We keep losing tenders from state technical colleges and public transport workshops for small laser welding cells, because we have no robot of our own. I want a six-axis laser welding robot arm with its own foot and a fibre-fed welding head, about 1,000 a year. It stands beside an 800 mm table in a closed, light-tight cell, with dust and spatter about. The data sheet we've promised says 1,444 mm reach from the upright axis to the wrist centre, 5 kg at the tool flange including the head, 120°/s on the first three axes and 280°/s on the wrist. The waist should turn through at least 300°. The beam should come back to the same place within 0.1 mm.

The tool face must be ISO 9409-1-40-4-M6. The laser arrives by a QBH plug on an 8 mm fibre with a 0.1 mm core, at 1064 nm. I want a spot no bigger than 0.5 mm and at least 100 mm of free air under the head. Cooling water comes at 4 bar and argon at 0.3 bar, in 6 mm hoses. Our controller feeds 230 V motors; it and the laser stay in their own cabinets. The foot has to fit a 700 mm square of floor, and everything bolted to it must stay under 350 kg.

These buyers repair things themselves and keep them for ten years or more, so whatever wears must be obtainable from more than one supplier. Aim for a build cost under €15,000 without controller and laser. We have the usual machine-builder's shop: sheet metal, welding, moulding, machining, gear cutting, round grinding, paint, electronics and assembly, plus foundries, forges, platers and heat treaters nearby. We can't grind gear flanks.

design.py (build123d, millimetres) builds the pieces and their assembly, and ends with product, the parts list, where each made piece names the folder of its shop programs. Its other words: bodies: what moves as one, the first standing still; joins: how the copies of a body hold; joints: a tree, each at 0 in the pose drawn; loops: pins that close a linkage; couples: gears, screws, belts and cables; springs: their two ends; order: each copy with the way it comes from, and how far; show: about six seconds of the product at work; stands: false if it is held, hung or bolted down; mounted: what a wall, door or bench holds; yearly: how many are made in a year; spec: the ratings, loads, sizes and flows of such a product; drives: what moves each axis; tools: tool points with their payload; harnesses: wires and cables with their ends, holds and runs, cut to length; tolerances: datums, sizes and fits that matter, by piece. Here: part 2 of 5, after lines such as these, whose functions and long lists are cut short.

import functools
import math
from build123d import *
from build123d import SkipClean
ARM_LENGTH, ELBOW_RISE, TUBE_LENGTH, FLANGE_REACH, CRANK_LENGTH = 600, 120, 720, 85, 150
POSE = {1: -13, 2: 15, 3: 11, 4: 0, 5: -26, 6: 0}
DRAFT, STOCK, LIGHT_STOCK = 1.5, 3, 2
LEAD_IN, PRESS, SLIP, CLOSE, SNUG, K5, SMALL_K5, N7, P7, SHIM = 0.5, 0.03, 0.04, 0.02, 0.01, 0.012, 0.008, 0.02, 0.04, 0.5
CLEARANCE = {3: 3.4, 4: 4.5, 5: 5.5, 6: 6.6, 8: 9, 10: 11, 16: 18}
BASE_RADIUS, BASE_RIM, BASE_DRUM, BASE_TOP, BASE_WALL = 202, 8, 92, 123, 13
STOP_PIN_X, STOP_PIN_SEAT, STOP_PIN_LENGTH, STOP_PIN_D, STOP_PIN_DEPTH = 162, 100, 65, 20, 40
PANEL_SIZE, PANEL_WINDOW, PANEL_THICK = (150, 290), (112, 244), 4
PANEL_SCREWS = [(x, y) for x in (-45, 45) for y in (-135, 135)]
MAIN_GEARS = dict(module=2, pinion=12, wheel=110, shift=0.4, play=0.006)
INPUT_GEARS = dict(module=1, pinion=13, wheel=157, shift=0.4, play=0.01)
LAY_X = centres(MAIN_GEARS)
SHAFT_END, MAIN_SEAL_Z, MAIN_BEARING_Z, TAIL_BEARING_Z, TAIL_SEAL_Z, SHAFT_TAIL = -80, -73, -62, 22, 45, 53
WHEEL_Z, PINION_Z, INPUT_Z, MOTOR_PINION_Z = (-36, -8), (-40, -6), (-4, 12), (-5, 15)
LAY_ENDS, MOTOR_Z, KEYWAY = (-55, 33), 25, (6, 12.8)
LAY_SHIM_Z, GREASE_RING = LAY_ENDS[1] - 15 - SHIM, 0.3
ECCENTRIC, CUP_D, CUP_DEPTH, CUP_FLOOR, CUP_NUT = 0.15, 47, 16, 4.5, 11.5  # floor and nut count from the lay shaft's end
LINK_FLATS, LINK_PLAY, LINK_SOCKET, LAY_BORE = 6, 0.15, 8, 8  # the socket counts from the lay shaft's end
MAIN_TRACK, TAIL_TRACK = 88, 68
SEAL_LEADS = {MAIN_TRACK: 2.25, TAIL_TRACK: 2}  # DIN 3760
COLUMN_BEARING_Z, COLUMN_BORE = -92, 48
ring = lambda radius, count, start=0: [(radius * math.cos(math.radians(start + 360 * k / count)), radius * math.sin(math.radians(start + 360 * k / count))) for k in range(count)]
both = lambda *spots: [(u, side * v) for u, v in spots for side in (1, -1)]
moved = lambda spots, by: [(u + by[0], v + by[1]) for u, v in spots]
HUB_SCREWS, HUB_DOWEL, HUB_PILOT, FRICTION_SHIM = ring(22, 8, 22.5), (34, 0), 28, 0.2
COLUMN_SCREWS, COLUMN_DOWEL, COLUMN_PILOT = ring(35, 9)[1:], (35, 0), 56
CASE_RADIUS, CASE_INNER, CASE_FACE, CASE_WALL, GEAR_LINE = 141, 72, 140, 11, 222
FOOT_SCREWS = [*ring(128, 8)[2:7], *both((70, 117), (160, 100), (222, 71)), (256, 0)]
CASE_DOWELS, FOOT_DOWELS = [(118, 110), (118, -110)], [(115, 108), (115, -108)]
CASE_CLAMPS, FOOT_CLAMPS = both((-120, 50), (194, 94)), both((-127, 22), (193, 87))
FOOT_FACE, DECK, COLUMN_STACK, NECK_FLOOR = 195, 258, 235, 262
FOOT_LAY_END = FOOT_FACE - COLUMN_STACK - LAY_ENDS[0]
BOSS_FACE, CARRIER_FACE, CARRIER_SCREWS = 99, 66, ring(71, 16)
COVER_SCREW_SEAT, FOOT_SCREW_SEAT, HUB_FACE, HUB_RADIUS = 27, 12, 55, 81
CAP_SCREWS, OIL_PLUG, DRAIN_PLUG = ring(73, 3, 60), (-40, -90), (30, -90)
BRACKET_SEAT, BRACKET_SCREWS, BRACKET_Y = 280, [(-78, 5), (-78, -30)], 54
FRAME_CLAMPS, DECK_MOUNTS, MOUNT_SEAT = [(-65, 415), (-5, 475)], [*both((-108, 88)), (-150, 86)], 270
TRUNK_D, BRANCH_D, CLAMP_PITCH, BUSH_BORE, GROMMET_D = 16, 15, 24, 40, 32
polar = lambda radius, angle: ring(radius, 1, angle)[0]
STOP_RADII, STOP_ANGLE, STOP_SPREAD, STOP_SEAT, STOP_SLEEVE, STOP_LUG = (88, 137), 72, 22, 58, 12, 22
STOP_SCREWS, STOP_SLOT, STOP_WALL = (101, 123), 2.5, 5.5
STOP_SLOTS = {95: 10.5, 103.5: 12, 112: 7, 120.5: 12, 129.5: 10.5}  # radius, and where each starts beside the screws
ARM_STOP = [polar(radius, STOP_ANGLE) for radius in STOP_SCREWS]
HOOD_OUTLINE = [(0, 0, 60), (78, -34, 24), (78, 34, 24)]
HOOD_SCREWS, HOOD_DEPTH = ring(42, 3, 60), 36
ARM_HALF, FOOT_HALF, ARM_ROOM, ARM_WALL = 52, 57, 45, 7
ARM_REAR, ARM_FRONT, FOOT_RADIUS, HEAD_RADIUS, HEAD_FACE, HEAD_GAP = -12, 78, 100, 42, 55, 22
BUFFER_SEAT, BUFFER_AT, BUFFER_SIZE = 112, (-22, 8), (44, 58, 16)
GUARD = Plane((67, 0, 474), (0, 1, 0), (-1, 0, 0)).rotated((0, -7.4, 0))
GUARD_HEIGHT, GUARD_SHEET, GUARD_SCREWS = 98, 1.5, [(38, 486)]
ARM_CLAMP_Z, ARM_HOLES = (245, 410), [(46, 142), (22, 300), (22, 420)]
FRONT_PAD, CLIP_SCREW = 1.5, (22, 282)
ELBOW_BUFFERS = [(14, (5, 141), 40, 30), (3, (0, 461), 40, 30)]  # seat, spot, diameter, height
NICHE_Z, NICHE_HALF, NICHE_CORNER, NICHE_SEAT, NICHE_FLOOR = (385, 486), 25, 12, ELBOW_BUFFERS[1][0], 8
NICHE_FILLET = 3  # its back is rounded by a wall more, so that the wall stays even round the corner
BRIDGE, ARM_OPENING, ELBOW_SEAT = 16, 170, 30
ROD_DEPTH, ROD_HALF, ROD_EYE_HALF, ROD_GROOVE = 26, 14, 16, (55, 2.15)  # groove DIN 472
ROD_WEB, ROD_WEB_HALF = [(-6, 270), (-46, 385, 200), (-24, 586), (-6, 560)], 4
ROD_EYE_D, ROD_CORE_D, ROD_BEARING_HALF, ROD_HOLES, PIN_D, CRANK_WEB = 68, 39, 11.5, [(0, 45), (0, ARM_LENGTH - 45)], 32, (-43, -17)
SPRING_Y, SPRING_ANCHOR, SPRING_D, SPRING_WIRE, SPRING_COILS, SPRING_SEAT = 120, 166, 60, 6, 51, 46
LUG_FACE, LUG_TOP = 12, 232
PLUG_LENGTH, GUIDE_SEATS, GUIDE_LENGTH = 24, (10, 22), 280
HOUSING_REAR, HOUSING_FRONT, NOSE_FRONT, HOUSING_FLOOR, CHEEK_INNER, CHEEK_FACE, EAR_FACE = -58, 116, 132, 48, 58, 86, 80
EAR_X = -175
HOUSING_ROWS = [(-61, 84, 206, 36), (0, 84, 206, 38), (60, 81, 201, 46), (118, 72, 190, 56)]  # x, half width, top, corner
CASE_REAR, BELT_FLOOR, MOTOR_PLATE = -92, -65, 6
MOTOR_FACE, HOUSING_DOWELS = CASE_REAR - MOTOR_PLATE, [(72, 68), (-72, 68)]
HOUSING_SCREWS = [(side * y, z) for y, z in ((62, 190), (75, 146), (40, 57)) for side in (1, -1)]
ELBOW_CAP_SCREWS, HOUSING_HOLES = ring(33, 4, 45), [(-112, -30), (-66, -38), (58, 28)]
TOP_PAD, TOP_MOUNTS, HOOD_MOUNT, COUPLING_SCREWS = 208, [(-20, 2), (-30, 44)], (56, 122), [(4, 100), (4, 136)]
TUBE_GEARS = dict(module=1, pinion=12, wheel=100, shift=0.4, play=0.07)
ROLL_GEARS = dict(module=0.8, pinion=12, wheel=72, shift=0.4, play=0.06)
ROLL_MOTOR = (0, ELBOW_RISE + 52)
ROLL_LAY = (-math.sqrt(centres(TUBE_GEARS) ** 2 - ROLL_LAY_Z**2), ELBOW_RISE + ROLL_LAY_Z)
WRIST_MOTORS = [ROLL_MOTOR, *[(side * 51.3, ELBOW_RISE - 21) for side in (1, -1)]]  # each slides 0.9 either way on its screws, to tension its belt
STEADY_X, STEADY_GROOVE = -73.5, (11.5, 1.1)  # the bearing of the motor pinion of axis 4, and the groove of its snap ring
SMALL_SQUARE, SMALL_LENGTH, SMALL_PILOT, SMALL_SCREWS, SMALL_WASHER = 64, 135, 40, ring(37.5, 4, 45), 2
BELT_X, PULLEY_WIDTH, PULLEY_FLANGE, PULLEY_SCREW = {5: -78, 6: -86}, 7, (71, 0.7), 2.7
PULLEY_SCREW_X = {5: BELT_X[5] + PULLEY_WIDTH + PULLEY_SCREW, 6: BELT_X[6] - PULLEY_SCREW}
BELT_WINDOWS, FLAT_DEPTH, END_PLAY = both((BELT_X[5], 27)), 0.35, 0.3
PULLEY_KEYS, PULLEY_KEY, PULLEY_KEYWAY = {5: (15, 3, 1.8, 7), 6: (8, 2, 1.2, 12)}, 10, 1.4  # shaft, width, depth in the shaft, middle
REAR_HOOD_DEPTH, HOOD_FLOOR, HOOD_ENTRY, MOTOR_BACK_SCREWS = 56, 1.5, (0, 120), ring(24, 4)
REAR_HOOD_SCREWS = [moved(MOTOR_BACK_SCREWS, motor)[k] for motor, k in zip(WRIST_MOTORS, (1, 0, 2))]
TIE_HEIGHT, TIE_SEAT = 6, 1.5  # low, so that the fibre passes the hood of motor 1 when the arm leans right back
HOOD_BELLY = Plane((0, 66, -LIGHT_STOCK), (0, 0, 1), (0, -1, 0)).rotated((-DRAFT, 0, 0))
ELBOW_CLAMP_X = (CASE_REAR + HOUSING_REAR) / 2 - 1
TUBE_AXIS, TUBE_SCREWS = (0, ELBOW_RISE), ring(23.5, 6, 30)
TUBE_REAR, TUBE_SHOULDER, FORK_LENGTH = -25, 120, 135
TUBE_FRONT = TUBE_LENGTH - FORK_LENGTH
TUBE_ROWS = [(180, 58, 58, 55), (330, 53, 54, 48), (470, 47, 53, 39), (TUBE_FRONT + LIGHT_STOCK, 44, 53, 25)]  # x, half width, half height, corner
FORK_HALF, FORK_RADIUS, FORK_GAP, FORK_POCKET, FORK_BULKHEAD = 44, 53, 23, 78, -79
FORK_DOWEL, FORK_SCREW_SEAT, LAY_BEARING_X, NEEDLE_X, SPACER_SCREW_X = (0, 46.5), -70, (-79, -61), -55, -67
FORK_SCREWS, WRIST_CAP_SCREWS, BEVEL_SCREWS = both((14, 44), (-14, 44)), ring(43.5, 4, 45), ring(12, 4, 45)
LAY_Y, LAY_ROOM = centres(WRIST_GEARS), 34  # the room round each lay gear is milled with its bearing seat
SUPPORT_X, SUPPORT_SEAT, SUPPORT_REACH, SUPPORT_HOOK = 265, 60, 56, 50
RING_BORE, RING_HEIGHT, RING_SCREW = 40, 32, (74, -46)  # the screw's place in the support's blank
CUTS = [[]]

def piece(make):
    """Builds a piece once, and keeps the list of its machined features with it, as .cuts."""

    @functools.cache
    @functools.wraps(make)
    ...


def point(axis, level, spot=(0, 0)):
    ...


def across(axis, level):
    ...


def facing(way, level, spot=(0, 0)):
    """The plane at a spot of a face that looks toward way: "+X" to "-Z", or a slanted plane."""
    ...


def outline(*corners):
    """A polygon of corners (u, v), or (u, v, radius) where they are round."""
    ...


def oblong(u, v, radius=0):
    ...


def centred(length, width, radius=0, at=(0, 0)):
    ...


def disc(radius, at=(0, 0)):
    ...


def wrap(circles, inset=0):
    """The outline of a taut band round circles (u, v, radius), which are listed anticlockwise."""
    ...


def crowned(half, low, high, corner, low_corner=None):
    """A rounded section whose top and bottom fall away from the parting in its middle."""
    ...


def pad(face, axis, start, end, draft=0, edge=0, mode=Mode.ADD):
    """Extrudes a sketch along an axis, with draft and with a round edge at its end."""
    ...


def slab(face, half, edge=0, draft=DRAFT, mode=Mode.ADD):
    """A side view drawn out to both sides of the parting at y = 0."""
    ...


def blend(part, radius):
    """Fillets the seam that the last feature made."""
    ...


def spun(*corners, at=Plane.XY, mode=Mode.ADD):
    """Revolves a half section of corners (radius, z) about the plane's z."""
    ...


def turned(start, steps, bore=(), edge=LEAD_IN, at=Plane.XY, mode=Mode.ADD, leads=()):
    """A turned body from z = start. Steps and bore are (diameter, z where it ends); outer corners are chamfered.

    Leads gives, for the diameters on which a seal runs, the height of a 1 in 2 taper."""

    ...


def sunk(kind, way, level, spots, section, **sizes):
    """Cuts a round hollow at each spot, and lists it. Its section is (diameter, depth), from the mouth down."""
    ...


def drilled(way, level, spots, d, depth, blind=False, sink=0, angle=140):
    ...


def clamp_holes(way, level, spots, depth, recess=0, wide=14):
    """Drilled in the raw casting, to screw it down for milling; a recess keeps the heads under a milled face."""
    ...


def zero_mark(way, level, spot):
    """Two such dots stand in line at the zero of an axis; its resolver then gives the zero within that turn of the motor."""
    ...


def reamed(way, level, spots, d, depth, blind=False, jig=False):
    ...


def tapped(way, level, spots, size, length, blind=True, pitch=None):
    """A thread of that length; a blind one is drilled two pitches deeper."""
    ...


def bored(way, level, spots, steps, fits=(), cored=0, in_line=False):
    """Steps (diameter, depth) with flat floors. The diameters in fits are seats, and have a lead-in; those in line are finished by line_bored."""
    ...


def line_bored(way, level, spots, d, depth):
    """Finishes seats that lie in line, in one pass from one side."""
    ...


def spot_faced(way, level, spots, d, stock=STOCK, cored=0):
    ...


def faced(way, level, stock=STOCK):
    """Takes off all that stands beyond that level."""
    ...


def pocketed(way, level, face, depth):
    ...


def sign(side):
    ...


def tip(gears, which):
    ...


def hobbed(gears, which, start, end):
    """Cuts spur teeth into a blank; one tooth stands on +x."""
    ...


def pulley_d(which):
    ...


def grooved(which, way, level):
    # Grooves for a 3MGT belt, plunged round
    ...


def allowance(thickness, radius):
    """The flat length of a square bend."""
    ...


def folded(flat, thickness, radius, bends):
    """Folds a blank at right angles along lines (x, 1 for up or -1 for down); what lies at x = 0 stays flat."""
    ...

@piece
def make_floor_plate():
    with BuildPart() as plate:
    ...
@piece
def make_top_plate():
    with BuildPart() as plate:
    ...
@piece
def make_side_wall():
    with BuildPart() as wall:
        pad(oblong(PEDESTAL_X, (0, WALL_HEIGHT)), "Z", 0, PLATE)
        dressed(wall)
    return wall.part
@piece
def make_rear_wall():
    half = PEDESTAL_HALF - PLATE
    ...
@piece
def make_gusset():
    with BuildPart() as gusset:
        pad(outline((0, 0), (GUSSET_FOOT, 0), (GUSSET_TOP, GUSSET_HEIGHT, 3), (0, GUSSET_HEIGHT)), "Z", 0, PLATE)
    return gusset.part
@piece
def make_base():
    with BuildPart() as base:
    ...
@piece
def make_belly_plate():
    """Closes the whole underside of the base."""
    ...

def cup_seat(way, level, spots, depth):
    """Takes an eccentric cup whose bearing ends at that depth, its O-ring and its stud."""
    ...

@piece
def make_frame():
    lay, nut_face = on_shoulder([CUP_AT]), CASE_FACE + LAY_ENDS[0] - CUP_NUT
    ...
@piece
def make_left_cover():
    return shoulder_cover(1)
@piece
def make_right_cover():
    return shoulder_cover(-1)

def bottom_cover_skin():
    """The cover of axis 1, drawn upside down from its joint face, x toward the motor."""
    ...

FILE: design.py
@functools.cache
def bottom_cover_casting():
    with BuildPart() as room:
        spun((0, -STOCK), (108, -STOCK), (106, 18, 8), (78, 26, 4), (53, 26), (51, 68), (0, 68))
        pad(disc(36, (LAY_X, 0)), "Z", 30, -STOCK, 3, mode=Mode.SUBTRACT)
    with BuildPart() as cover:
        add(bottom_cover_skin())
        add(room.part, mode=Mode.SUBTRACT)
    return cover.part


@piece
def make_bottom_cover():
    with BuildPart() as cover:
        add(bottom_cover_casting())
        clamp_holes("-Z", -STOCK, FOOT_CLAMPS, 18, 8)
        faced("+Z", 65, LIGHT_STOCK)
        bored("+Z", 65, [(0, 0)], [(110, 14)], fits=[110], cored=100)
        spot_faced("+Z", FOOT_SCREW_SEAT, FOOT_SCREWS, 16)
        spot_faced("+Z", 36, [DRAIN_PLUG], 22, 7)
        spot_faced("+Z", FOOT_LAY_END + CUP_NUT, [(LAY_X, -ECCENTRIC)], 38, 6)
        drilled("+Z", FOOT_SCREW_SEAT, FOOT_SCREWS, CLEARANCE[8], FOOT_SCREW_SEAT)
        tapped("+Z", 36, [DRAIN_PLUG], 12, 22, blind=False, pitch=1.5)
        faced("-Z", 0)
        bored("-Z", 26, [(0, 0)], [(125 - N7, 26)], fits=[125 - N7], cored=100)
        cup_seat("-Z", 0, [(LAY_X, -ECCENTRIC)], FOOT_LAY_END)
        reamed("-Z", 0, FOOT_DOWELS, 8, FOOT_SCREW_SEAT + LIGHT_STOCK)
    return cover.part


@piece
def make_hub_cap():
    with BuildPart() as cap:
        turned(-1.5, [(90 - 0.1, 0), (2 * HUB_RADIUS - 2, 3), (132, 6)], edge=0.8)
        drilled("+Z", 3, CAP_SCREWS, CLEARANCE[5], 3)
    return cap.part


@piece
def make_stop_pin():
    """It bears the drive's peak torque; a crash at full speed bends it by 5 degrees, and it is then renewed."""
    with BuildPart() as pin:
        turned(-STOP_PIN_DEPTH, [(STOP_PIN_D + PRESS, STOP_PIN_LENGTH)], edge=1)
    return pin.part


@functools.cache
def motor_hood_room():
    with BuildPart() as room:
        pad(wrap(HOOD_OUTLINE, 3), "Z", 3 - HOOD_DEPTH, 0, 2, 2)
        pad(disc(18), "Z", 0, 5, 10, 1)
    return room.part


@functools.cache
def motor_hood_casting():
    with BuildPart() as hood:
        pad(wrap(HOOD_OUTLINE), "Z", 3 - HOOD_DEPTH, 3, 2, 5)
        pad(disc(21), "Z", 3, 8, 10, 3)
        add(motor_hood_room(), mode=Mode.SUBTRACT)
    return hood.part


@piece
def make_motor_hood():
    with BuildPart() as hood:
        add(motor_hood_casting())
        drilled("+Z", 3, HOOD_SCREWS, CLEARANCE[4], 3)
    return hood.part


# ---------------------------------------------------------------- Gears of axes 1 to 3


def web(inner, outer, rim, depth):
    """Thins a forged wheel between hub and rim, from both sides."""
    for face, way in zip(rim, (1, -1)):
        corners = [(inner - 3, face - 12 * way), (inner + depth / 4, face + depth * way, 4), (outer - depth / 4, face + depth * way, 4), (outer + 3, face - 12 * way)]
        spun(*corners, mode=Mode.SUBTRACT)
        CUTS[-1].append(dict(kind="forged", way=None, corners=corners))


def output_wheel(pilot, foot, bearing, bore):
    """The seals run on tracks that are smaller than the bearing seats."""
    shaft = [(pilot - SLIP, foot), (MAIN_TRACK, bearing - 1), (90 + PRESS, bearing + 23), (102, WHEEL_Z[0])]
    tail = [(80, TAIL_BEARING_Z - SHIM), (70 + PRESS, TAIL_BEARING_Z + 21), (TAIL_TRACK, SHAFT_TAIL)]
    turned(foot - 4, [*shaft, (tip(MAIN_GEARS, "wheel"), WHEEL_Z[1]), *tail], bore, 0.8, leads=SEAL_LEADS)
    web(61, 96, WHEEL_Z, 8)
    hobbed(MAIN_GEARS, "wheel", *WHEEL_Z)


@piece
def make_column_wheel():
    foot = BASE_TOP - COLUMN_STACK
    with BuildPart() as wheel:
        output_wheel(COLUMN_PILOT, foot, COLUMN_BEARING_Z, [(COLUMN_BORE, SHAFT_TAIL)])
        tapped("-Z", foot, COLUMN_SCREWS, 10, 20)
        reamed("-Z", foot, [COLUMN_DOWEL], 8, 11, blind=True)
    return wheel.part


@piece
def make_shoulder_wheel():
    with BuildPart() as wheel:
        output_wheel(HUB_PILOT, SHAFT_END, MAIN_BEARING_Z, [(20, SHAFT_END + 15), (61, SHAFT_TAIL)])
        drilled("-Z", SHAFT_END, HUB_SCREWS, CLEARANCE[10], 15)
        reamed("-Z", SHAFT_END, [HUB_DOWEL], 8, 11, blind=True)
    return wheel.part


@piece
def make_pinion_shaft():
    with BuildPart() as shaft:
        turned(LAY_ENDS[0], [(20 + K5, PINION_Z[0]), (tip(MAIN_GEARS, "pinion"), PINION_Z[1]), (20 + K5, LAY_ENDS[1])], [(LAY_BORE, LAY_ENDS[1])], 0.8)
        pocketed("+X", 10.5, centred(6, 18, 2.9, (0, 6)), 4)  # DIN 6885 key
        hobbed(MAIN_GEARS, "pinion", *PINION_Z)
    return shaft.part


@piece
def make_input_wheel():
    with BuildPart() as wheel:
        turned(PINION_Z[1], [(38, INPUT_Z[0]), (tip(INPUT_GEARS, "wheel"), INPUT_Z[1]), (38, 15), (28.5, LAY_SHIM_Z)], [(20 - N7, LAY_SHIM_Z)])
        web(27, 68, INPUT_Z, 4)
        pad(oblong((0, KEYWAY[1]), (-KEYWAY[0] / 2, KEYWAY[0] / 2)), "Z", PINION_Z[1], LAY_SHIM_Z, mode=Mode.SUBTRACT)
        hobbed(INPUT_GEARS, "wheel", *INPUT_Z)
    return wheel.part


@piece
def make_eccentric_cup():
    """Holds a lay bearing off centre. A pin spanner turns it to move the pinion into mesh, and holds it while its locknut, M20 x 1, is drawn tight."""
    with BuildPart() as cup:
        turned(-CUP_DEPTH, [(CUP_D - CLOSE, CUP_FLOOR), (20, CUP_NUT + 6.5)])
        bored("-Z", -CUP_DEPTH, [(ECCENTRIC, 0)], [(42 - N7, CUP_DEPTH), (36, CUP_DEPTH + 1.5)], fits=[42 - N7])
        drilled("-Z", 1.5, [(0, 0)], LINK_FLATS, LINK_SOCKET + 0.5, blind=True)
        hexagon(LINK_FLATS + LINK_PLAY, 1.5, LINK_SOCKET, Mode.SUBTRACT)
        drilled("+Z", CUP_NUT + 6.5, ring(5.5, 2, 90), 4, 5, blind=True, angle=118)
        drilled("+Z", CUP_NUT + 6.5, [(6, 0)], 2.5, 1, blind=True, angle=118)  # marks the throw
    return cup.part


@piece
def make_cup_link():
    """Runs through the hollow pinion shaft and keys its two cups together, so that their throws agree within 5 degrees: 0.005 across the teeth."""
    with BuildPart() as link:
        hexagon(LINK_FLATS, LAY_ENDS[0] - LINK_SOCKET + 0.3, LAY_ENDS[1] + LINK_SOCKET - 0.3)
    return link.part


@piece
def make_motor_pinion():
    with BuildPart() as pinion:
        turned(MOTOR_PINION_Z[0], [(tip(INPUT_GEARS, "pinion"), MOTOR_PINION_Z[1]), (11, 43)])
        reamed("+X", 5.5, [(0, MOTOR_Z - 6)], 3, 11)
        hobbed(INPUT_GEARS, "pinion", *MOTOR_PINION_Z)
    return pinion.part


@piece
def make_bearing_carrier():
    """Floats on its screws until the left gear set has given axis 2 its line, and is then clamped."""
    with BuildPart() as carrier:
        turned(0, [(160, 7), (108, 8), (100 + K5, CARRIER_FACE - ARM_ROOM)], [(92, CARRIER_FACE - ARM_ROOM)])
        tapped("-Z", 0, CARRIER_SCREWS, 6, 7, blind=False)
    return carrier.part


# ---------------------------------------------------------------- Connector plate, board and cable bracket

POWER_SOCKET, SIGNAL_SOCKET, BRAKE_BUTTON, BATTERY = (-8, 92), (30, -79), (30, -106), (-24, -91)
SOCKET_SCREWS = both((41.5, 16), (-41.5, 16))  # heavy-duty housing, size 10 B
BOARD_AT, BOARD_SIZE, BOARD_SCREWS, STANDOFF = (-8, -6), (92, 112), both((41, 51), (-41, 51)), 8
RESOLVER_PLUGS = [(-33, 17.5 * (2.5 - k)) for k in range(6)]
STRAP_SCREWS = [(BATTERY[0] + x, BATTERY[1]) for x in (-22, 22)]


@piece
def make_connector_plate():
    with BuildPart() as plate:
        with BuildSketch():
            RectangleRounded(*PANEL_SIZE, 8)
            with Locations(POWER_SOCKET):
                RectangleRounded(66, 36, 2, mode=Mode.SUBTRACT)
            with Locations(SIGNAL_SOCKET, BRAKE_BUTTON):
                Circle(8.2, mode=Mode.SUBTRACT)
            with Locations(PANEL_SCREWS):
                Circle(CLEARANCE[6] / 2, mode=Mode.SUBTRACT)
        extrude(amount=PANEL_THICK)
        tapped("+Z", PANEL_THICK, moved(SOCKET_SCREWS, POWER_SOCKET) + STRAP_SCREWS, 4, PANEL_THICK, blind=False)
        tapped("+Z", PANEL_THICK, moved(BOARD_SCREWS, BOARD_AT), 3, PANEL_THICK, blind=False)
    return plate.part


@piece
def make_measurement_board():
    with BuildPart() as board:
        with BuildSketch():
            Rectangle(*BOARD_SIZE)
            with Locations(BOARD_SCREWS):
                Circle(1.6, mode=Mode.SUBTRACT)
        extrude(amount=1.6)
    return board.part


@piece
def make_battery_strap():
    """A hat over the battery, drawn from its crown."""
    thickness, radius, half, height = 1, 1.5, 12.2, 18
    bend = allowance(thickness, radius)
    first = half - radius + bend / 2
    second = first + bend + height - 2 * radius - thickness
    hole = second + bend / 2 + 22 - half - thickness - radius
    with BuildSketch() as flat:
        RectangleRounded(2 * hole + 12, 16, 2)
        with Locations((hole, 0), (-hole, 0)):
            Circle(CLEARANCE[4] / 2, mode=Mode.SUBTRACT)
    with BuildPart() as strap:
        folded(flat.face(), thickness, radius, [(first, 1), (-first, 1), (second, -1), (-second, -1)])
    return strap.part


@piece
def make_cable_bracket():
    """An upright web for two clamps, drawn with x down from the lower clamp and y forward."""
    thickness, radius = 3, 4
    (x0, z0), (x1, z1) = FRAME_CLAMPS
    bend = allowance(thickness, radius)
    line = z0 - BRACKET_SEAT - thickness - radius + bend / 2
    foot = lambda y: line + bend / 2 + BRACKET_Y - radius - y
    with BuildSketch() as flat:
        add(outline((foot(-42), -25, 3), (foot(-42), 0, 3), (line - 15, 0), (20, 22, 20), (z0 - z1 + 22, x1 - x0 + 22, 6), (z0 - z1 - 18, x1 - x0 + 22, 6), (z0 - z1 - 18, 30, 6), (-25, -25, 20)))
        with Locations((CLAMP_PITCH / 2, 0), (-CLAMP_PITCH / 2, 0), *moved(both((0, CLAMP_PITCH / 2)), (z0 - z1, x1 - x0))):
            Circle(CLEARANCE[5] / 2, mode=Mode.SUBTRACT)
        with Locations([(foot(y), x - x0) for x, y in BRACKET_SCREWS]):
            Circle(3.5, mode=Mode.SUBTRACT)
    with BuildPart() as bracket:
        folded(flat.face(), thickness, radius, [(line, 1)])
    return bracket.part


# ---------------------------------------------------------------- Lower arm


@functools.cache
def lower_arm_skin():
    with BuildPart() as arm:
        slab(outline((ARM_REAR, 0), (ARM_FRONT, 0), (ARM_FRONT, 380, 400), (48, ARM_LENGTH + 12, 20), (ARM_REAR, ARM_LENGTH + 12, 20)), ARM_HALF, 14)
        slab(wrap([(0, 0, FOOT_RADIUS), (33, 115, 48)]), FOOT_HALF, 10)
        blend(arm, 6)
        slab(wrap([(0, ARM_LENGTH, HEAD_RADIUS), (10, ARM_LENGTH - 62, 18)]), HEAD_FACE + LIGHT_STOCK, 2)
        blend(arm, 4)
        pad(disc(50), "Y", 40, SHAFT_END + CASE_FACE + STOCK, 3)
        blend(arm, 3)
        pad(oblong((70, BUFFER_SEAT), (BUFFER_AT[1] - 33, BUFFER_AT[1] + 33), 5), "Y", 0, -49, DRAFT, 4)
        pad(oblong((70, BUFFER_SEAT), (BUFFER_AT[1] - 33, BUFFER_AT[1] + 33), 5), "Y", 0, 6, DRAFT, 4)
        for spot in GUARD_SCREWS:
            slab(disc(9, spot), HEAD_FACE + LIGHT_STOCK)
            blend(arm, 3)
        slab(wrap([(*ARM_HOLES[1], 11), (*CLIP_SCREW, 11)]), HEAD_FACE, 2)
        slab(outline((ARM_FRONT - 3, 166), (ARM_FRONT + FRONT_PAD, 170), (ARM_FRONT + FRONT_PAD, 272), (ARM_FRONT - 3, 276)), 22, draft=1)
        for end in (-44, 3):  # the rib over the buffer's boss
            pad(outline((66, 30), (BUFFER_SEAT - 2, 30), (BUFFER_SEAT - 2, 44, 6), (ARM_FRONT + 2, 124), (66, 124)), "Y", 0, end, DRAFT, 2)
        slab(oblong((12, 62), (94, 152), 8), STOP_SEAT, 0.5)
        for spot in ARM_STOP:
            slab(disc(10, spot), STOP_SEAT + LIGHT_STOCK)
    return arm.part


def niche_outline(wall=0):
    return oblong((-NICHE_HALF - wall, NICHE_HALF + wall), (NICHE_Z[0] - wall, NICHE_Z[1] + wall), NICHE_CORNER + wall)


@functools.cache
def lower_arm_room():
    """The hollow that runs through the arm, open behind the foot and at the head."""
    with BuildPart() as room:
        slab(outline((ARM_REAR + ARM_WALL, 0), (ARM_FRONT - ARM_WALL, 0), (ARM_FRONT - ARM_WALL, 380, 400), (49, 548, 12), (ARM_REAR + ARM_WALL, 548, 12)), ARM_ROOM - 1, 8, 0)
        slab(wrap([(0, 0, FOOT_RADIUS - 8), (30, 105, 40)]), ARM_ROOM, 0, 0)
        slab(outline((0, 0), (0, ARM_OPENING, 10), (-160, ARM_OPENING), (-160, -150), (120, -150), (120, -120)), ARM_ROOM, 0, 0)
        slab(outline((-90, 470), (30, 470), (30, 690), (-90, 690)), HEAD_GAP, 0, 0)
        slab(oblong((20, 110), (494, 572)), HEAD_GAP - 2, 6, 0)
        seat, (_, z), d, _ = ELBOW_BUFFERS[0]
        slab(centred(BRIDGE, d + 6, 5, (seat + BRIDGE / 2, z)), ARM_ROOM + 1, 0, 0, mode=Mode.SUBTRACT)
        pad(niche_outline(ARM_WALL), "X", ARM_REAR - 1, NICHE_SEAT + NICHE_FLOOR, 0, NICHE_FILLET + NICHE_FLOOR, mode=Mode.SUBTRACT)
        blend(room, 3)
        pad(niche_outline(), "X", ARM_REAR - 1, NICHE_SEAT, DRAFT, NICHE_FILLET)
    return room.part


@functools.cache
def lower_arm_casting():
    with BuildPart() as arm:
        add(lower_arm_skin())
        add(lower_arm_room(), mode=Mode.SUBTRACT)
        pad(disc(62.5 - STOCK), "Y", -70, -40, 2, mode=Mode.SUBTRACT)
    return arm.part


@piece
def make_lower_arm():
    hub, head = CASE_FACE + SHAFT_END - FRICTION_SHIM, [(0, ARM_LENGTH)]
    with BuildPart() as arm:
        add(lower_arm_casting())
        for side in (1, -1):
            clamp_holes(sign(side) + "Y", side * 62, ARM_HOLES, 20)
        spot_faced("+Y", hub, [(0, 0)], 104, STOCK + FRICTION_SHIM)
        bored("+Y", hub, [(0, 0)], [(HUB_PILOT, 16)], fits=[HUB_PILOT], in_line=True)
        tapped("+Y", hub, HUB_SCREWS, 10, hub - ARM_ROOM, blind=False)
        reamed("+Y", hub, [HUB_DOWEL], 8, hub - ARM_ROOM)
        bored("-Y", -FOOT_HALF, [(0, 0)], [(125 - N7, 13)], fits=[125 - N7], cored=116)
        for side in (1, -1):
            way = sign(side) + "Y"
            pocketed(way, side * (HEAD_FACE + LIGHT_STOCK), oblong((-55, 60), (465, 655), 11), LIGHT_STOCK)
            spot_faced(way, side * STOP_SEAT, ARM_STOP, 21, LIGHT_STOCK)
            tapped(way, side * STOP_SEAT, ARM_STOP, 12, STOP_SEAT - ARM_ROOM, blind=False)
            bored(way, side * HEAD_FACE, head, [(ELBOW_SEAT, HEAD_FACE - HEAD_GAP + 1)], fits=[ELBOW_SEAT], in_line=True)
            tapped(way, side * HEAD_FACE, [*GUARD_SCREWS, CLIP_SCREW], 5, 12, blind=False)
        line_bored("-Y", -HEAD_FACE, head, ELBOW_SEAT, 2 * HEAD_FACE)
        line_bored("-Y", ARM_ROOM, [(0, 0)], HUB_PILOT, hub - ARM_ROOM)
        pocketed("+Y", 7, oblong((BUFFER_SEAT - 0.5, BUFFER_SEAT + 10), (-14, 30), 4.5), 24)  # where the gate is milled off
        tapped("+X", BUFFER_SEAT, [BUFFER_AT], 6, 12)
        drilled("+X", ARM_FRONT + FRONT_PAD, moved(both((0, CLAMP_PITCH / 2)), (0, ARM_CLAMP_Z[0])), CLEARANCE[5], ARM_WALL + FRONT_PAD)
        drilled("-X", NICHE_SEAT, moved(both((0, CLAMP_PITCH / 2)), (0, ARM_CLAMP_Z[1])), CLEARANCE[5], NICHE_FLOOR)
        for (seat, spot, _, _), wall in zip(ELBOW_BUFFERS, (BRIDGE, NICHE_FLOOR)):
            tapped("-X", seat, [spot], 8, wall, blind=False)
        zero_mark("+X", FOOT_RADIUS - 1, (40, 0))
        zero_mark("+Y", ARM_HALF, (10, ARM_LENGTH - 90))
    return arm.part


# ---------------------------------------------------------------- Elbow housing, tube and fork


def housing_section(inset=0):
    """The outline that the housing's rear face, the belt case and the motor plate share."""
    _, half, high, corner = HOUSING_ROWS[0]
    return outline((inset - half, HOUSING_FLOOR + inset, 18 - inset), (half - inset, HOUSING_FLOOR + inset, 18 - inset), (half - inset, high - inset, corner - inset), (inset - half, high - inset, corner - inset))


@functools.cache
def elbow_housing_skin():
    rear = HOUSING_REAR - LIGHT_STOCK
    with BuildPart() as housing:
        loft([across("X", x) * crowned(half, -90, high, corner, 0) for x, half, high, corner in HOUSING_ROWS])
        slab(outline((rear, 220), (rear, -68, 50), (32, -68, 66), (HOUSING_FRONT, 66, 20), (HOUSING_FRONT, 220)), 90, mode=Mode.INTERSECT)
        spun((0, 90), (68, 90), (66, NOSE_FRONT + LIGHT_STOCK), (47, NOSE_FRONT + 4), (0, NOSE_FRONT + 4), at=facing("+X", 0, TUBE_AXIS))
        blend(housing, 6)
        slab(wrap([(0, -15, 49), (EAR_X, 0, 34), (-85, -27, 35)]), EAR_FACE, 6)
        blend(housing, 4)
        slab(disc(43), CHEEK_FACE + LIGHT_STOCK)
        blend(housing, 3)
        slab(wrap([(-30, 0, 10), (-CRANK_LENGTH + 26, 0, 7)]), EAR_FACE + 3, 2)
        slab(oblong((-18, 26), (90, 146), 8), CHEEK_FACE + LIGHT_STOCK, 2)  # pads for equipment
        blend(housing, 6)
        slab(oblong((-46, -4), (180, TOP_PAD + STOCK), 5), 58, 4)
        blend(housing, 6)
    return housing.part

@functools.cache
def elbow_housing_room():
    """The gear room, the barrel round the tube and the gap between the cheeks."""
    with BuildSketch() as gears:
        add(housing_section(8))
        with Locations(HOUSING_SCREWS + HOUSING_DOWELS):
            Circle(8, mode=Mode.SUBTRACT)
    with BuildPart() as room:
        pad(gears.face(), "X", HOUSING_REAR - 5, TUBE_REAR)
        loft([across("X", x) * crowned(half - 8, HOUSING_FLOOR + 8, high - 8, corner - 6, 20) for x, half, high, corner in [(-6, 84, 206, 38), HOUSING_ROWS[2], (96, 76, 194, 53)]])
        pad(disc(38, TUBE_AXIS), "X", -30, 100)
        pad(disc(47, TUBE_AXIS), "X", 90, NOSE_FRONT + 5)
        pad(oblong((-CHEEK_INNER, CHEEK_INNER), (-100, HOUSING_FLOOR), 4), "X", -230, 140)
    return room.part


@functools.cache
def elbow_housing_casting():
    with BuildPart() as housing:
        add(elbow_housing_skin())
        add(elbow_housing_room(), mode=Mode.SUBTRACT)
    return housing.part


@piece
def make_elbow_housing():
    with BuildPart() as housing:
        add(elbow_housing_casting())
        for side in (1, -1):
            clamp_holes(sign(side) + "Y", side * CHEEK_FACE, HOUSING_HOLES, CHEEK_FACE - CHEEK_INNER)
        bored("-X", HOUSING_REAR - LIGHT_STOCK, [ROLL_LAY], [(62, 15)], cored=50)  # clears the roll wheel, wherever the core lay
        bored("-X", TUBE_REAR, [TUBE_AXIS], [(85 - N7, 13), (79, 20)], fits=[85 - N7], cored=76)
        bored("-X", TUBE_REAR, [ROLL_LAY], [(22, 8), (18, 9)], fits=[22])
        tapped("-X", HOUSING_REAR, HOUSING_SCREWS, 6, 18)
        reamed("-X", HOUSING_REAR, HOUSING_DOWELS, 6, 9, blind=True)
        faced("+X", NOSE_FRONT, LIGHT_STOCK)
        bored("+X", NOSE_FRONT, [TUBE_AXIS], [(105 - N7, 28)], fits=[105 - N7], cored=94)
        for side in (1, -1):
            way = sign(side) + "Y"
            pocketed(way, side * CHEEK_FACE, oblong((HOUSING_REAR - 23, HOUSING_REAR), (37, 222), 10.5), CHEEK_FACE + 1)
            pocketed(way, side * (CHEEK_FACE + LIGHT_STOCK), oblong((-26, 34), (82, 154), 11), LIGHT_STOCK)
            spot_faced(way, side * CHEEK_FACE, [(0, 0)], 88, LIGHT_STOCK)
            bored(way, side * CHEEK_FACE, [(0, 0)], [(55 - N7, CHEEK_FACE - CHEEK_INNER + 1)], fits=[55 - N7], in_line=True)
            bored(way, side * EAR_FACE, [(-CRANK_LENGTH, 0)], [(PIN_D, EAR_FACE - CHEEK_INNER + 1)], fits=[PIN_D])
            tapped(way, side * CHEEK_FACE, ELBOW_CAP_SCREWS, 4, 11)
        line_bored("-Y", -CHEEK_FACE, [(0, 0)], 55 - N7, 2 * CHEEK_FACE)
        tapped("-Y", -CHEEK_FACE, COUPLING_SCREWS, 5, 12, blind=False)
        faced("+Z", TOP_PAD, LIGHT_STOCK)
        tapped("+Z", TOP_PAD, TOP_MOUNTS, 5, 7)  # for the user's equipment
        zero_mark("+Y", 84, (10, -54))
        zero_mark("+Y", 66.4, (NOSE_FRONT - 4, ELBOW_RISE))
    return housing.part


@functools.cache
def arm_tube_skin():
    """About axis 4; x counts from the elbow."""
    with BuildPart() as tube:
        loft([across("X", x) * crowned(half, -high, high, corner) for x, half, high, corner in TUBE_ROWS])
        spun((0, TUBE_REAR - 4), (36, TUBE_REAR - 3), (37, 98, 6), (45, 114, 6), (45, 131, 2), (64, 132, 2), (64, 156, 3), (68, 160, 3), (68, 172, 4), (61, 178, 10), (55, 215), (0, 215), at=facing("+X", 0))
        blend(tube, 6)
        slab(outline((205, -40), (222, -76, 12), (272, -76, 12), (300, -40)), 20, 8)
        slab(oblong((SUPPORT_X - 26, SUPPORT_X + 26), (40, SUPPORT_SEAT + LIGHT_STOCK), 3), 14, 2)
        blend(tube, 6)
    return tube.part


@functools.cache
def arm_tube_room():
    with BuildPart() as room:
        loft([across("X", x) * crowned(half - 6, 6 - high, high - 6, corner - 6) for x, half, high, corner in [*TUBE_ROWS[:-1], (560, 45, 53, 29)]])
        spun((0, TUBE_REAR - 10), (16, TUBE_REAR - 10), (16, 0, 8), (26, 20, 8), (27, 104, 8), (33, 134, 4), (50, 146, 8), (50, 190), (0, 190), at=facing("+X", 0))
        pad(disc(33), "X", 550, TUBE_FRONT + 10)
    return room.part


@functools.cache
def arm_tube_casting():
    with BuildPart() as tube:
        add(arm_tube_skin())
        add(arm_tube_room(), mode=Mode.SUBTRACT)
    return tube.part


@functools.cache
def wrist_fork_skin():
    """About the wrist centre."""
    rear = -FORK_LENGTH - STOCK
    with BuildPart() as fork:
        slab(wrap([(0, 0, FORK_RADIUS), (rear - 40, 0, FORK_RADIUS)]), FORK_HALF, 25)
        slab(oblong((rear, 70), (-70, 70)), 60, mode=Mode.INTERSECT)
        slab(disc(50), FORK_HALF + LIGHT_STOCK)
        for side in (1, -1):
            pad(oblong((-112, -60), (-11, 11), 5), "Y", side * (FORK_HALF + 1), side * (FORK_HALF - 1), 20, mode=Mode.SUBTRACT)
    return fork.part


@functools.cache
def wrist_fork_room():
    """The gap in which the tilt housing swings, and the room of the spur gears."""
    with BuildPart() as room:
        slab(outline((-33, -15, 6), (-59, -70), (70, -70), (70, 70), (-59, 70), (-33, 15, 6)), FORK_GAP, 0, 0)
        for side in (1, -1):  # blisters close in the bevel pinions
            pad(disc(13.5, (side * LAY_Y, 0)), "X", -40, -23.5, 0, 3, mode=Mode.SUBTRACT)
        pad(wrap([(LAY_Y, 0, LAY_ROOM / 2 - LIGHT_STOCK), (-LAY_Y, 0, LAY_ROOM / 2 - LIGHT_STOCK)]), "X", -FORK_LENGTH - 10, FORK_BULKHEAD - LIGHT_STOCK, 0, 3)
    return room.part


@functools.cache
def wrist_fork_casting():
    with BuildPart() as fork:
        add(wrist_fork_skin())
        add(wrist_fork_room(), mode=Mode.SUBTRACT)
    return fork.part


@piece
def make_wrist_fork():
    lay, cast_floor = [(LAY_Y, 0), (-LAY_Y, 0)], FORK_BULKHEAD - LIGHT_STOCK
    with BuildPart() as fork:
        add(wrist_fork_casting())
        faced("-X", -FORK_LENGTH)
        bored("-X", -FORK_LENGTH, [(0, 0)], [(80, 4)], fits=[80], cored=LAY_ROOM - 2 * LIGHT_STOCK)
        bored("-X", 4 - FORK_LENGTH, lay, [(LAY_ROOM, 44)], cored=LAY_ROOM - 2 * LIGHT_STOCK)
        bored("-X", cast_floor, lay, [(24, NEEDLE_X - cast_floor), (18.5, 54)], fits=[24])
        reamed("-X", NEEDLE_X, lay, 20, 12, blind=True)
        bored("-X", cast_floor, [(0, 0)], [(16, 7), (13, 8)], fits=[16])
        drilled("-X", -FORK_LENGTH, FORK_SCREWS, CLEARANCE[6], FORK_LENGTH + FORK_SCREW_SEAT)
        reamed("-X", -FORK_LENGTH, [FORK_DOWEL], 6, 9, blind=True)
        spot_faced("+X", FORK_SCREW_SEAT, FORK_SCREWS, 11.5, 32)
        for side in (1, -1):
            way = sign(side) + "Y"
            faced(way, side * FORK_HALF, LIGHT_STOCK)
            bored(way, side * FORK_HALF, [(0, 0)], [(FORK_POCKET, 17.5), (42, 22)], fits=[FORK_POCKET, 42])
            tapped(way, side * FORK_HALF, WRIST_CAP_SCREWS, 3, 9)
            tapped(way, side * (FORK_HALF - 1), [(SPACER_SCREW_X, 0)], 5, 9, blind=False)
            tapped(way, side * FORK_HALF, [(-64, -28), (-58, 26)], 6, 10)  # for hose clips
    return fork.part


# The rear bearing's inner ring stands 1 clear of its step, so that the shim behind it preloads the pair
TUBE_JOURNAL = [(60 + K5, TUBE_REAR + 14), (68, TUBE_SHOULDER - 16), (75 + K5, TUBE_SHOULDER), (85, NOSE_FRONT + 2)]


@piece
def make_arm_tube():
    with BuildPart() as chips:
        pad(disc(80), "X", TUBE_REAR - 10, TUBE_JOURNAL[-1][1])
        turned(TUBE_REAR, [*TUBE_JOURNAL, (170, 150)], at=facing("+X", 0), mode=Mode.SUBTRACT)
    with BuildPart() as tube:
        add(arm_tube_casting())
        add(chips.part, mode=Mode.SUBTRACT)
        faced("+X", TUBE_FRONT, LIGHT_STOCK)
        bored("+X", TUBE_FRONT, [(0, 0)], [(80, 4)], fits=[80], cored=66)
        tapped("+X", TUBE_FRONT, FORK_SCREWS, 6, 18)
        reamed("+X", TUBE_FRONT, [FORK_DOWEL], 6, 8, blind=True, jig=True)
        bored("-X", TUBE_REAR, [(0, 0)], [(36, 5)], fits=[36], cored=32)
        tapped("-X", TUBE_REAR, TUBE_SCREWS, 5, 12)
        pocketed("+Z", SUPPORT_SEAT + STOCK, centred(76, 50, 11, (SUPPORT_X, 0)), STOCK)
        tapped("+Z", SUPPORT_SEAT, [(SUPPORT_X - 14, 0), (SUPPORT_X + 14, 0)], 5, 12, blind=False)
        zero_mark("+Y", 64, (NOSE_FRONT + 8, 0))
    return tube.part


@functools.cache
def belt_case_skin():
    with BuildPart() as case:
        pad(housing_section(-0.3), "X", CASE_REAR - LIGHT_STOCK, HOUSING_REAR + LIGHT_STOCK, 1.1)
        pad(oblong((-70, 70), (HOUSING_FLOOR - 2.5, 70), 6), "X", CASE_REAR - LIGHT_STOCK, HOUSING_REAR + LIGHT_STOCK, 1.1)
    return case.part


@functools.cache
def belt_case_casting():
    with BuildPart() as case:
        add(belt_case_skin())
        for room in (wrap([(*TUBE_AXIS, 39), (*WRIST_MOTORS[2], 18), (*WRIST_MOTORS[1], 18)]), disc(16, (38, 174)), disc(16, (-38, 174))):
            pad(room, "X", CASE_REAR - LIGHT_STOCK, BELT_FLOOR, 2, 2, mode=Mode.SUBTRACT)
    return case.part


@piece
def make_belt_case():
    thick = HOUSING_REAR - CASE_REAR
    with BuildPart() as case:
        add(belt_case_casting())
        clamp_holes("-X", CASE_REAR - LIGHT_STOCK, HOUSING_SCREWS, thick + 2 * LIGHT_STOCK, 7)
        clamp_holes("+X", HOUSING_REAR + LIGHT_STOCK, HOUSING_SCREWS, 0, 7)
        faced("-X", CASE_REAR, LIGHT_STOCK)
        bored("-X", BELT_FLOOR, [TUBE_AXIS], [(24, 5), (20, 10)], fits=[24])
        bored("-X", CASE_REAR, [ROLL_MOTOR], [(21, 8)], fits=[21], in_line=True)
        faced("+X", HOUSING_REAR, LIGHT_STOCK)
        bored("+X", HOUSING_REAR, [ROLL_LAY], [(19, 6), (15, 7)], fits=[19])
        bored("+X", HOUSING_REAR, [ROLL_MOTOR], [(21, thick + 0.5)], fits=[21])
        reamed("+X", HOUSING_REAR, HOUSING_DOWELS, 6, thick)
        faced("-Z", HOUSING_FLOOR, LIGHT_STOCK)
        tapped("-Z", HOUSING_FLOOR, both((ELBOW_CLAMP_X, BRANCH_D / 2 + 6)), 5, 15)
        drilled("-Z", HOUSING_FLOOR, [(x, 0) for x in PULLEY_SCREW_X.values()], 4, 36)  # a key reaches the pulleys' set screws
        drilled("-Z", HOUSING_FLOOR, BELT_WINDOWS, 16, 35)  # a hook leads each belt on to its motor, and a gauge tries its tension
    return case.part


@functools.cache
def motor_plate_blank():
    with BuildPart() as plate:
        with BuildSketch():
            add(housing_section())
            with Locations(HOUSING_SCREWS):
                Circle(CLEARANCE[6] / 2, mode=Mode.SUBTRACT)
            with Locations(WRIST_MOTORS):  # with play: two motors tension their belts, and the third lines up on its pinion's bearing
                Circle(SMALL_PILOT / 2 + 1, mode=Mode.SUBTRACT)
        extrude(amount=MOTOR_PLATE)
    return plate.part


@piece
def make_motor_plate():
    with BuildPart() as plate:
        add(motor_plate_blank())
        bored("+Z", MOTOR_PLATE, [TUBE_AXIS], [(16, 5), (13, MOTOR_PLATE + 0.5)], fits=[16])
        reamed("-Z", 0, HOUSING_DOWELS, 6, MOTOR_PLATE)
        tapped("-Z", 0, [spot for motor in WRIST_MOTORS for spot in moved(SMALL_SCREWS, motor)], 4, MOTOR_PLATE, blind=False)
    return plate.part


def rear_hood_outline(inset=0):
    half, low, shoulder, high = 84 - inset, 66 + inset, 140 - inset, 205 - inset
    return outline((-half, low, 14 - inset), (half, low, 14 - inset), (half, shoulder, 18 - inset), (38 - inset, shoulder + 8, 10 + inset), (33 - inset, high, 14 - inset), (inset - 33, high, 14 - inset), (inset - 38, shoulder + 8, 10 + inset), (-half, shoulder, 18 - inset))


@functools.cache
def rear_hood_skin():
    with BuildPart() as hood:
        pad(rear_hood_outline(), "Z", -LIGHT_STOCK, REAR_HOOD_DEPTH, DRAFT, 4)
    return hood.part


@functools.cache
def rear_hood_casting():
    with BuildPart() as room:
        pad(rear_hood_outline(4), "Z", -LIGHT_STOCK, REAR_HOOD_DEPTH - 4, DRAFT, 2)
        for spot in REAR_HOOD_SCREWS:
            pad(disc(9, spot), "Z", REAR_HOOD_DEPTH, REAR_HOOD_DEPTH - 10, 3, mode=Mode.SUBTRACT)
        pad(disc(7.5, (-HOOD_MOUNT[0], HOOD_MOUNT[1])), "Z", REAR_HOOD_DEPTH, REAR_HOOD_DEPTH - 9, 5, mode=Mode.SUBTRACT)
        pad(disc(9, (0, HOOD_BELLY.origin.Y)), "Z", REAR_HOOD_DEPTH, 8, DRAFT, mode=Mode.SUBTRACT)
    with BuildPart() as hood:
        add(rear_hood_skin())
        add(room.part, mode=Mode.SUBTRACT)
    return hood.part


@piece
def make_rear_hood():
    with BuildPart() as hood:
        add(rear_hood_casting())
        faced("-Z", 0, LIGHT_STOCK)
        spot_faced("+Z", REAR_HOOD_DEPTH - 4, REAR_HOOD_SCREWS, 11, 4)
        drilled("+Z", REAR_HOOD_DEPTH - 4, REAR_HOOD_SCREWS, 5.8, 6)  # the motors shift as the belts are tensioned
        drilled("+Z", REAR_HOOD_DEPTH, [HOOD_ENTRY], GROMMET_D, 4)
        spot_faced("+Z", REAR_HOOD_DEPTH - TIE_SEAT, [(-HOOD_MOUNT[0], HOOD_MOUNT[1])], 26, TIE_SEAT)
        tapped("+Z", REAR_HOOD_DEPTH - TIE_SEAT, [(-HOOD_MOUNT[0], HOOD_MOUNT[1])], 5, 9 - TIE_SEAT, blind=False)
        tapped(HOOD_BELLY, 0, [(18, 0)], 5, 8, blind=False)
    return hood.part


@piece
def make_hood_floor():
    """Closes the rear hood between the three motors."""
    with BuildPart() as floor:
        with BuildSketch():
            add(rear_hood_outline())
            with Locations(WRIST_MOTORS):
                RectangleRounded(26, 40, 3, mode=Mode.SUBTRACT)
            with Locations(REAR_HOOD_SCREWS):
                Circle(3, mode=Mode.SUBTRACT)
        extrude(amount=HOOD_FLOOR)
    return floor.part


# ---------------------------------------------------------------- Linkage, springs and what the lower arm carries


@functools.cache
def crank_casting():
    with BuildPart() as crank:
        pad(wrap([(0, 0, 44), (-CRANK_LENGTH, 0, 30)]), "Y", CRANK_WEB[1] + LIGHT_STOCK, CRANK_WEB[0], 2, 3)
        pad(disc(44.5), "Y", CRANK_WEB[1] + LIGHT_STOCK, -CASE_FACE - SHAFT_END - LIGHT_STOCK, 2)
    return crank.part


@piece
def make_crank():
    hub = FRICTION_SHIM - CASE_FACE - SHAFT_END
    with BuildPart() as crank:
        add(crank_casting())
        faced("-Y", hub, LIGHT_STOCK)
        bored("-Y", hub, [(0, 0)], [(HUB_PILOT, 5), (20, CRANK_WEB[1] - hub + 0.5)], fits=[HUB_PILOT])
        tapped("-Y", hub, HUB_SCREWS, 10, 18)
        reamed("-Y", hub, [HUB_DOWEL], 8, 11, blind=True)
        bored("-Y", CRANK_WEB[0], [(-CRANK_LENGTH, 0)], [(30, CRANK_WEB[1] - CRANK_WEB[0] + 0.5)], fits=[30])
        faced("+Y", CRANK_WEB[1], LIGHT_STOCK)
    return crank.part


@piece
def make_crank_pin():
    with BuildPart() as pin:
        turned(CRANK_WEB[0], [(30 + 2 * PRESS, CRANK_WEB[1]), (33, -ROD_BEARING_HALF), (25 + K5, ROD_BEARING_HALF - 0.2)])
        tapped("+Z", ROD_BEARING_HALF - 0.2, [(0, 0)], 8, 17)
    return pin.part


@functools.cache
def parallel_rod_casting():
    """The web at its back runs out at mid length, where the rod passes over the motor of axis 1."""
    with BuildSketch() as side:
        with Locations((0, 0), (0, ARM_LENGTH)):
            Circle(ROD_EYE_D / 2 - 1)
        add(oblong((-ROD_DEPTH / 2, ROD_DEPTH / 2), (0, ARM_LENGTH)))
        fillet(side.vertices().filter_by(lambda corner: abs(corner.X) < ROD_DEPTH), 40)
    with BuildPart() as rod:
        slab(side.face(), ROD_HALF, 3)
        slab(outline(*ROD_WEB), ROD_WEB_HALF)
        for z in (0, ARM_LENGTH):
            slab(disc(ROD_EYE_D / 2, (0, z)), ROD_EYE_HALF + LIGHT_STOCK)
            slab(disc(ROD_CORE_D / 2, (0, z)), ROD_EYE_HALF + LIGHT_STOCK, draft=-DRAFT, mode=Mode.SUBTRACT)
    return rod.part


@piece
def make_parallel_rod():
    """Carries up to 19.5 kN. Each bearing is shut in between a shoulder and a circlip."""
    with BuildPart() as rod:
        add(parallel_rod_casting())
        clamp_holes("+Y", ROD_HALF, ROD_HOLES, 2 * ROD_HALF)
        pocketed("+Y", ROD_HALF, centred(28, 32, 4.5, (ROD_DEPTH / 2 + 13.5, ARM_LENGTH / 2)), ROD_HALF + 1)  # where the gate is milled off
        eyes, (groove, width) = [(0, 0), (0, ARM_LENGTH)], ROD_GROOVE
        for side in (1, -1):
            spot_faced(sign(side) + "Y", side * ROD_EYE_HALF, eyes, ROD_EYE_D + 2, LIGHT_STOCK, cored=ROD_CORE_D)
        bored("+Y", ROD_EYE_HALF, eyes, [(52 - P7, ROD_EYE_HALF + ROD_BEARING_HALF), (46, 2 * ROD_EYE_HALF + 0.5)], fits=[52 - P7], cored=ROD_CORE_D)
        for eye in eyes:
            sunk("back", "+Y", ROD_BEARING_HALF + width, [eye], [(groove, 0), (groove, width)], d=groove, bore=52, cutter=40, neck=16, width=width)
    return rod.part


def stock_tube(d, wall, length):
    with BuildPart() as tube:
        turned(0, [(d, length)], [(d - 2 * wall, length)] if wall else (), 0)
    return tube.part


@piece
def make_rod_pin():
    with BuildPart() as pin:
        turned(-45, [(25 + K5, ROD_BEARING_HALF), (PIN_D + 2 * PRESS, EAR_FACE)])
        tapped("-Z", -45, [(0, 0)], 8, 18)
    return pin.part


@piece
def make_rod_sleeve():
    with BuildPart() as sleeve:
        turned(-EAR_FACE, [(PIN_D - SLIP, -ROD_BEARING_HALF)], [(14, -70), (CLEARANCE[8], -47), (25.05, -ROD_BEARING_HALF)])
    return sleeve.part


ELBOW_PIN = [(ELBOW_SEAT + PRESS, HEAD_FACE), (38, 66), (30 + K5, 82.5), (22, SPRING_Y - 11), (16, SPRING_Y - 4), (12, SPRING_Y + 3.8)]


@piece
def make_elbow_pin():
    """Pressed into the lower arm, where the preload of its elbow bearing keeps it on its shoulder. It also carries a spring."""
    with BuildPart() as pin:
        turned(HEAD_GAP + 2, ELBOW_PIN)
        tapped("+Z", ELBOW_PIN[-1][1], [(0, 0)], 6, 13)
    return pin.part


@piece
def make_elbow_cap():
    with BuildPart() as cap:
        turned(CHEEK_FACE - 3 + SHIM, [(55 - N7 - SLIP, CHEEK_FACE), (80, CHEEK_FACE + 3.5)], [(48, CHEEK_FACE - 1), (22.4, CHEEK_FACE + 3.5)])
        drilled("+Z", CHEEK_FACE + 3.5, ELBOW_CAP_SCREWS, CLEARANCE[4], 3.5, sink=9)
    return cap.part


@functools.cache
def spring_eye_casting():
    with BuildPart() as eye:
        spun((0, 12), (6.5, 12), (8, 20, 8), (SPRING_D / 2 - 1, SPRING_SEAT - 5, 3), (SPRING_D / 2 - 1, 60), (0, 60))
        slab(oblong((-40, 40), (0, SPRING_SEAT + STOCK)), 40, mode=Mode.INTERSECT)
        slab(disc(19), 7, 2)
    return eye.part


@piece
def make_spring_eye():
    with BuildPart() as eye:
        add(spring_eye_casting())
        bored("+Y", 7, [(0, 0)], [(28 - N7, 11), (24, 14.5)], fits=[28 - N7])
        faced("+Z", SPRING_SEAT)
        tapped("+Z", SPRING_SEAT, [(0, 0)], 12, 18)  # for the stud of the spring's plug
    return eye.part


@piece
def make_anchor_spacer():
    with BuildPart() as spacer:
        turned(0, [(16.5, 12), (22, CASE_FACE + LUG_FACE - SPRING_Y - 4)], [(12.1, CASE_FACE + LUG_FACE - SPRING_Y - 4)])
    return spacer.part


@piece
def make_guide_tube():
    return stock_tube(16, 1.8, GUIDE_LENGTH)


@piece
def make_guide_rod():
    return stock_tube(12, 0, GUIDE_LENGTH)


SPRING_LINE = Vector(0, 0, ARM_LENGTH).rotate(Axis.Y, POSE[2]) - Vector(0, 0, SPRING_ANCHOR)
SPRING_FITTED, SPRING_FREE = SPRING_LINE.length - 2 * SPRING_SEAT, SPRING_WIRE * (SPRING_COILS + 2)
SPRING_PITCH = (SPRING_FITTED - SPRING_WIRE) / (SPRING_COILS + 1)


def coils(turns, wire):
    with BuildPart() as spring:
        with BuildLine():
            coil = Helix(SPRING_PITCH, turns * SPRING_PITCH, (SPRING_D - SPRING_WIRE) / 2, (0, 0, SPRING_WIRE / 2))
        with BuildSketch(Plane(coil @ 0, z_dir=coil % 0)):
            Circle(wire / 2)
        sweep(is_frenet=True)
    return spring.part


@piece
def make_balancing_spring():
    """Close-wound, and drawn stretched as it is fitted."""
    return coils(SPRING_COILS + 1, SPRING_WIRE)


@piece
def make_spring_plug():
    """Screws into the end coils, which pull on it with up to 0.43 kN, and holds one half of the guide."""
    groove = coils(5, SPRING_WIRE + 0.2)
    with BuildPart() as plug:
        turned(-15, [(12, 0), (SPRING_D - SPRING_WIRE - 3, PLUG_LENGTH)], edge=0)
        add(Pos(0, 0, -SPRING_PITCH) * groove, mode=Mode.SUBTRACT)
        bored("+Z", PLUG_LENGTH, [(0, 0)], list(zip((15.91, 12 - PRESS), GUIDE_SEATS)), fits=[15.91, 12 - PRESS])
    return plug.part


@piece
def make_buffer():
    with BuildPart() as buffer:
        pad(centred(*BUFFER_SIZE[:2], 7), "Z", 0, BUFFER_SIZE[2], 8, 3)
        spun((0, 0), (3.3, 0), (3.4, 7), (6, 7), (6.5, BUFFER_SIZE[2]), (0, BUFFER_SIZE[2]), mode=Mode.SUBTRACT)
    return buffer.part


@piece
def make_stop_sleeve():
    """Pressed on to the heads of two screws, and shut in by the gear case; drawn about axis 2, and cored to ribs along the blow."""
    inner, outer = STOP_RADII
    corners = [(*polar(radius, STOP_SPREAD * k / 2), 3 if abs(k) == 2 else 60) for radius, way in ((outer, 1), (inner, -1)) for k in range(-2, 3)[::way]]
    with BuildSketch() as slots:
        for radius, start in STOP_SLOTS.items():
            first, last = math.degrees(start / radius), STOP_SPREAD - math.degrees(STOP_WALL / radius)
            for a, b in ((first, last), (-last, -first)):
                SlotArc(Edge.make_circle(radius, start_angle=a, end_angle=b), STOP_SLOT)
    with BuildPart() as sleeve:
        pad(outline(*corners), "Z", 0, STOP_SLEEVE, 1)
        for slot in slots.faces():
            pad(slot, "Z", 0, STOP_SLEEVE, -1, mode=Mode.SUBTRACT)
        for radius in STOP_SCREWS:
            pad(disc(HEAD_D[12] / 2 - 0.35, (radius, 0)), "Z", 0, STOP_SLEEVE, -1, mode=Mode.SUBTRACT)
    return sleeve.part


@piece
def make_cable_guard():
    """Wraps the front of the lower arm's head; drawn from its lower edge, with y downward."""
    radius = 4
    bend = allowance(GUARD_SHEET, radius)
    line = HEAD_FACE - radius + bend / 2
    screw = GUARD.to_local_coords(point("Y", 0, GUARD_SCREWS[0]))
    hole = line + bend / 2 + screw.Z - radius
    side = [(hole + 10, 0, 3), (hole + 10, screw.Y - 12, 3), (line + 16, -44, 3), (line - 10, -44, 3), (34, -GUARD_HEIGHT, 5)]
    with BuildSketch() as flat:
        add(outline(*side, *[(-u, v, r) for u, v, r in side[::-1]]))
        add([oblong((-20, 20), (-44, -22), 5), oblong((-20, 20), (8 - GUARD_HEIGHT, -52), 5)], mode=Mode.SUBTRACT)
        with Locations((hole, screw.Y), (-hole, screw.Y)):
            Circle(3, mode=Mode.SUBTRACT)
    with BuildPart() as guard:
        folded(flat.face(), GUARD_SHEET, radius, [(line, 1), (-line, 1)])
    return guard.part


@piece
def make_fibre_support():
    """A saddle across the arm tube; its long leg carries the guide ring."""
    with BuildSketch() as flat:
        add(outline((-66, 8, 3), (-20, 8, 6), (-12, -24, 8), (28, -54, 8), (84, -54, 3), (84, -38, 3), (34, -38, 6), (12, 24, 4), (-66, 24, 3)))
        with Locations(*both((0, 14)), RING_SCREW):
            Circle(CLEARANCE[5] / 2, mode=Mode.SUBTRACT)
    with BuildPart() as support:
        folded(flat.face(), 2, 3, [(SUPPORT_REACH, -1), (-SUPPORT_HOOK, -1)])
    return support.part


# ---------------------------------------------------------------- Drives of axes 4 to 6
# Turned pieces lie along z, which counts as x does on the upper arm or the wrist.

PULLEY_HOLES = ring(21, 4, 45)


def set_screw_hole(outer, inner, z, size=3):
    tapped("+X", outer / 2, [(0, z)], size, (outer - inner) / 2 + 0.6, blind=False)


@piece
def make_tube_wheel():
    with BuildPart() as wheel:
        turned(TUBE_REAR - 16, [(tip(TUBE_GEARS, "wheel"), TUBE_REAR - 2), (68, TUBE_REAR - SHIM), (59.9, TUBE_REAR), (36 - SNUG, TUBE_REAR + 4)], [(24, TUBE_REAR + 4)])
        drilled("-Z", TUBE_REAR - 16, TUBE_SCREWS, CLEARANCE[5], 16)
        hobbed(TUBE_GEARS, "wheel", TUBE_REAR - 16, TUBE_REAR - 2)
    return wheel.part


@piece
def make_roll_pinion_shaft():
    with BuildPart() as shaft:
        turned(HOUSING_REAR - 6, [(8 + SMALL_K5, HOUSING_REAR), (9.5 + PRESS, -43), (tip(TUBE_GEARS, "pinion"), TUBE_REAR - 1), (10, TUBE_REAR + 1), (8 + SMALL_K5, TUBE_REAR + 8)], edge=0.3)
        hobbed(TUBE_GEARS, "pinion", -43, TUBE_REAR - 1)
    return shaft.part


@piece
def make_roll_wheel():
    with BuildPart() as wheel:
        turned(HOUSING_REAR, [(11.4, -55), (tip(ROLL_GEARS, "wheel"), -47), (18, -43)], [(9.5, -43)], 0.3)
        hobbed(ROLL_GEARS, "wheel", -55, -47)
    return wheel.part


@piece
def make_roll_motor_pinion():
    """Carries its bearing between a shoulder and a snap ring; the outer ring slides into the belt case with the motor."""
    seat = [(14, STEADY_X), (12 + SMALL_K5, STEADY_X + 5), (STEADY_GROOVE[0], STEADY_X + 5 + STEADY_GROOVE[1]), (12 - SLIP, STEADY_X + 7.5)]
    with BuildPart() as pinion:
        turned(-90, [(16, STEADY_X - 1), *seat, (8, -56), (tip(ROLL_GEARS, "pinion"), -46)], edge=0.3)
        reamed("-Z", -90, [(0, 0)], 8, 18.5, blind=True)
        set_screw_hole(16, 8, -82, 4)
        hobbed(ROLL_GEARS, "pinion", -56, -46)
    return pinion.part


@piece
def make_motor_pulley():
    with BuildPart() as pulley:
        turned(-6, [(18, 0), (pulley_d("pinion"), PULLEY_WIDTH)], [(8, PULLEY_WIDTH)], 0.3)
        grooved("pinion", "+Z", PULLEY_WIDTH)
        set_screw_hole(18, 8, -3)
    return pulley.part


def pulley_keyway(axis):
    d, width, _, _ = PULLEY_KEYS[axis]
    pad(oblong((-d / 2 - PULLEY_KEYWAY, 0), (-width / 2, width / 2)), "Z", -10, 10, mode=Mode.SUBTRACT)
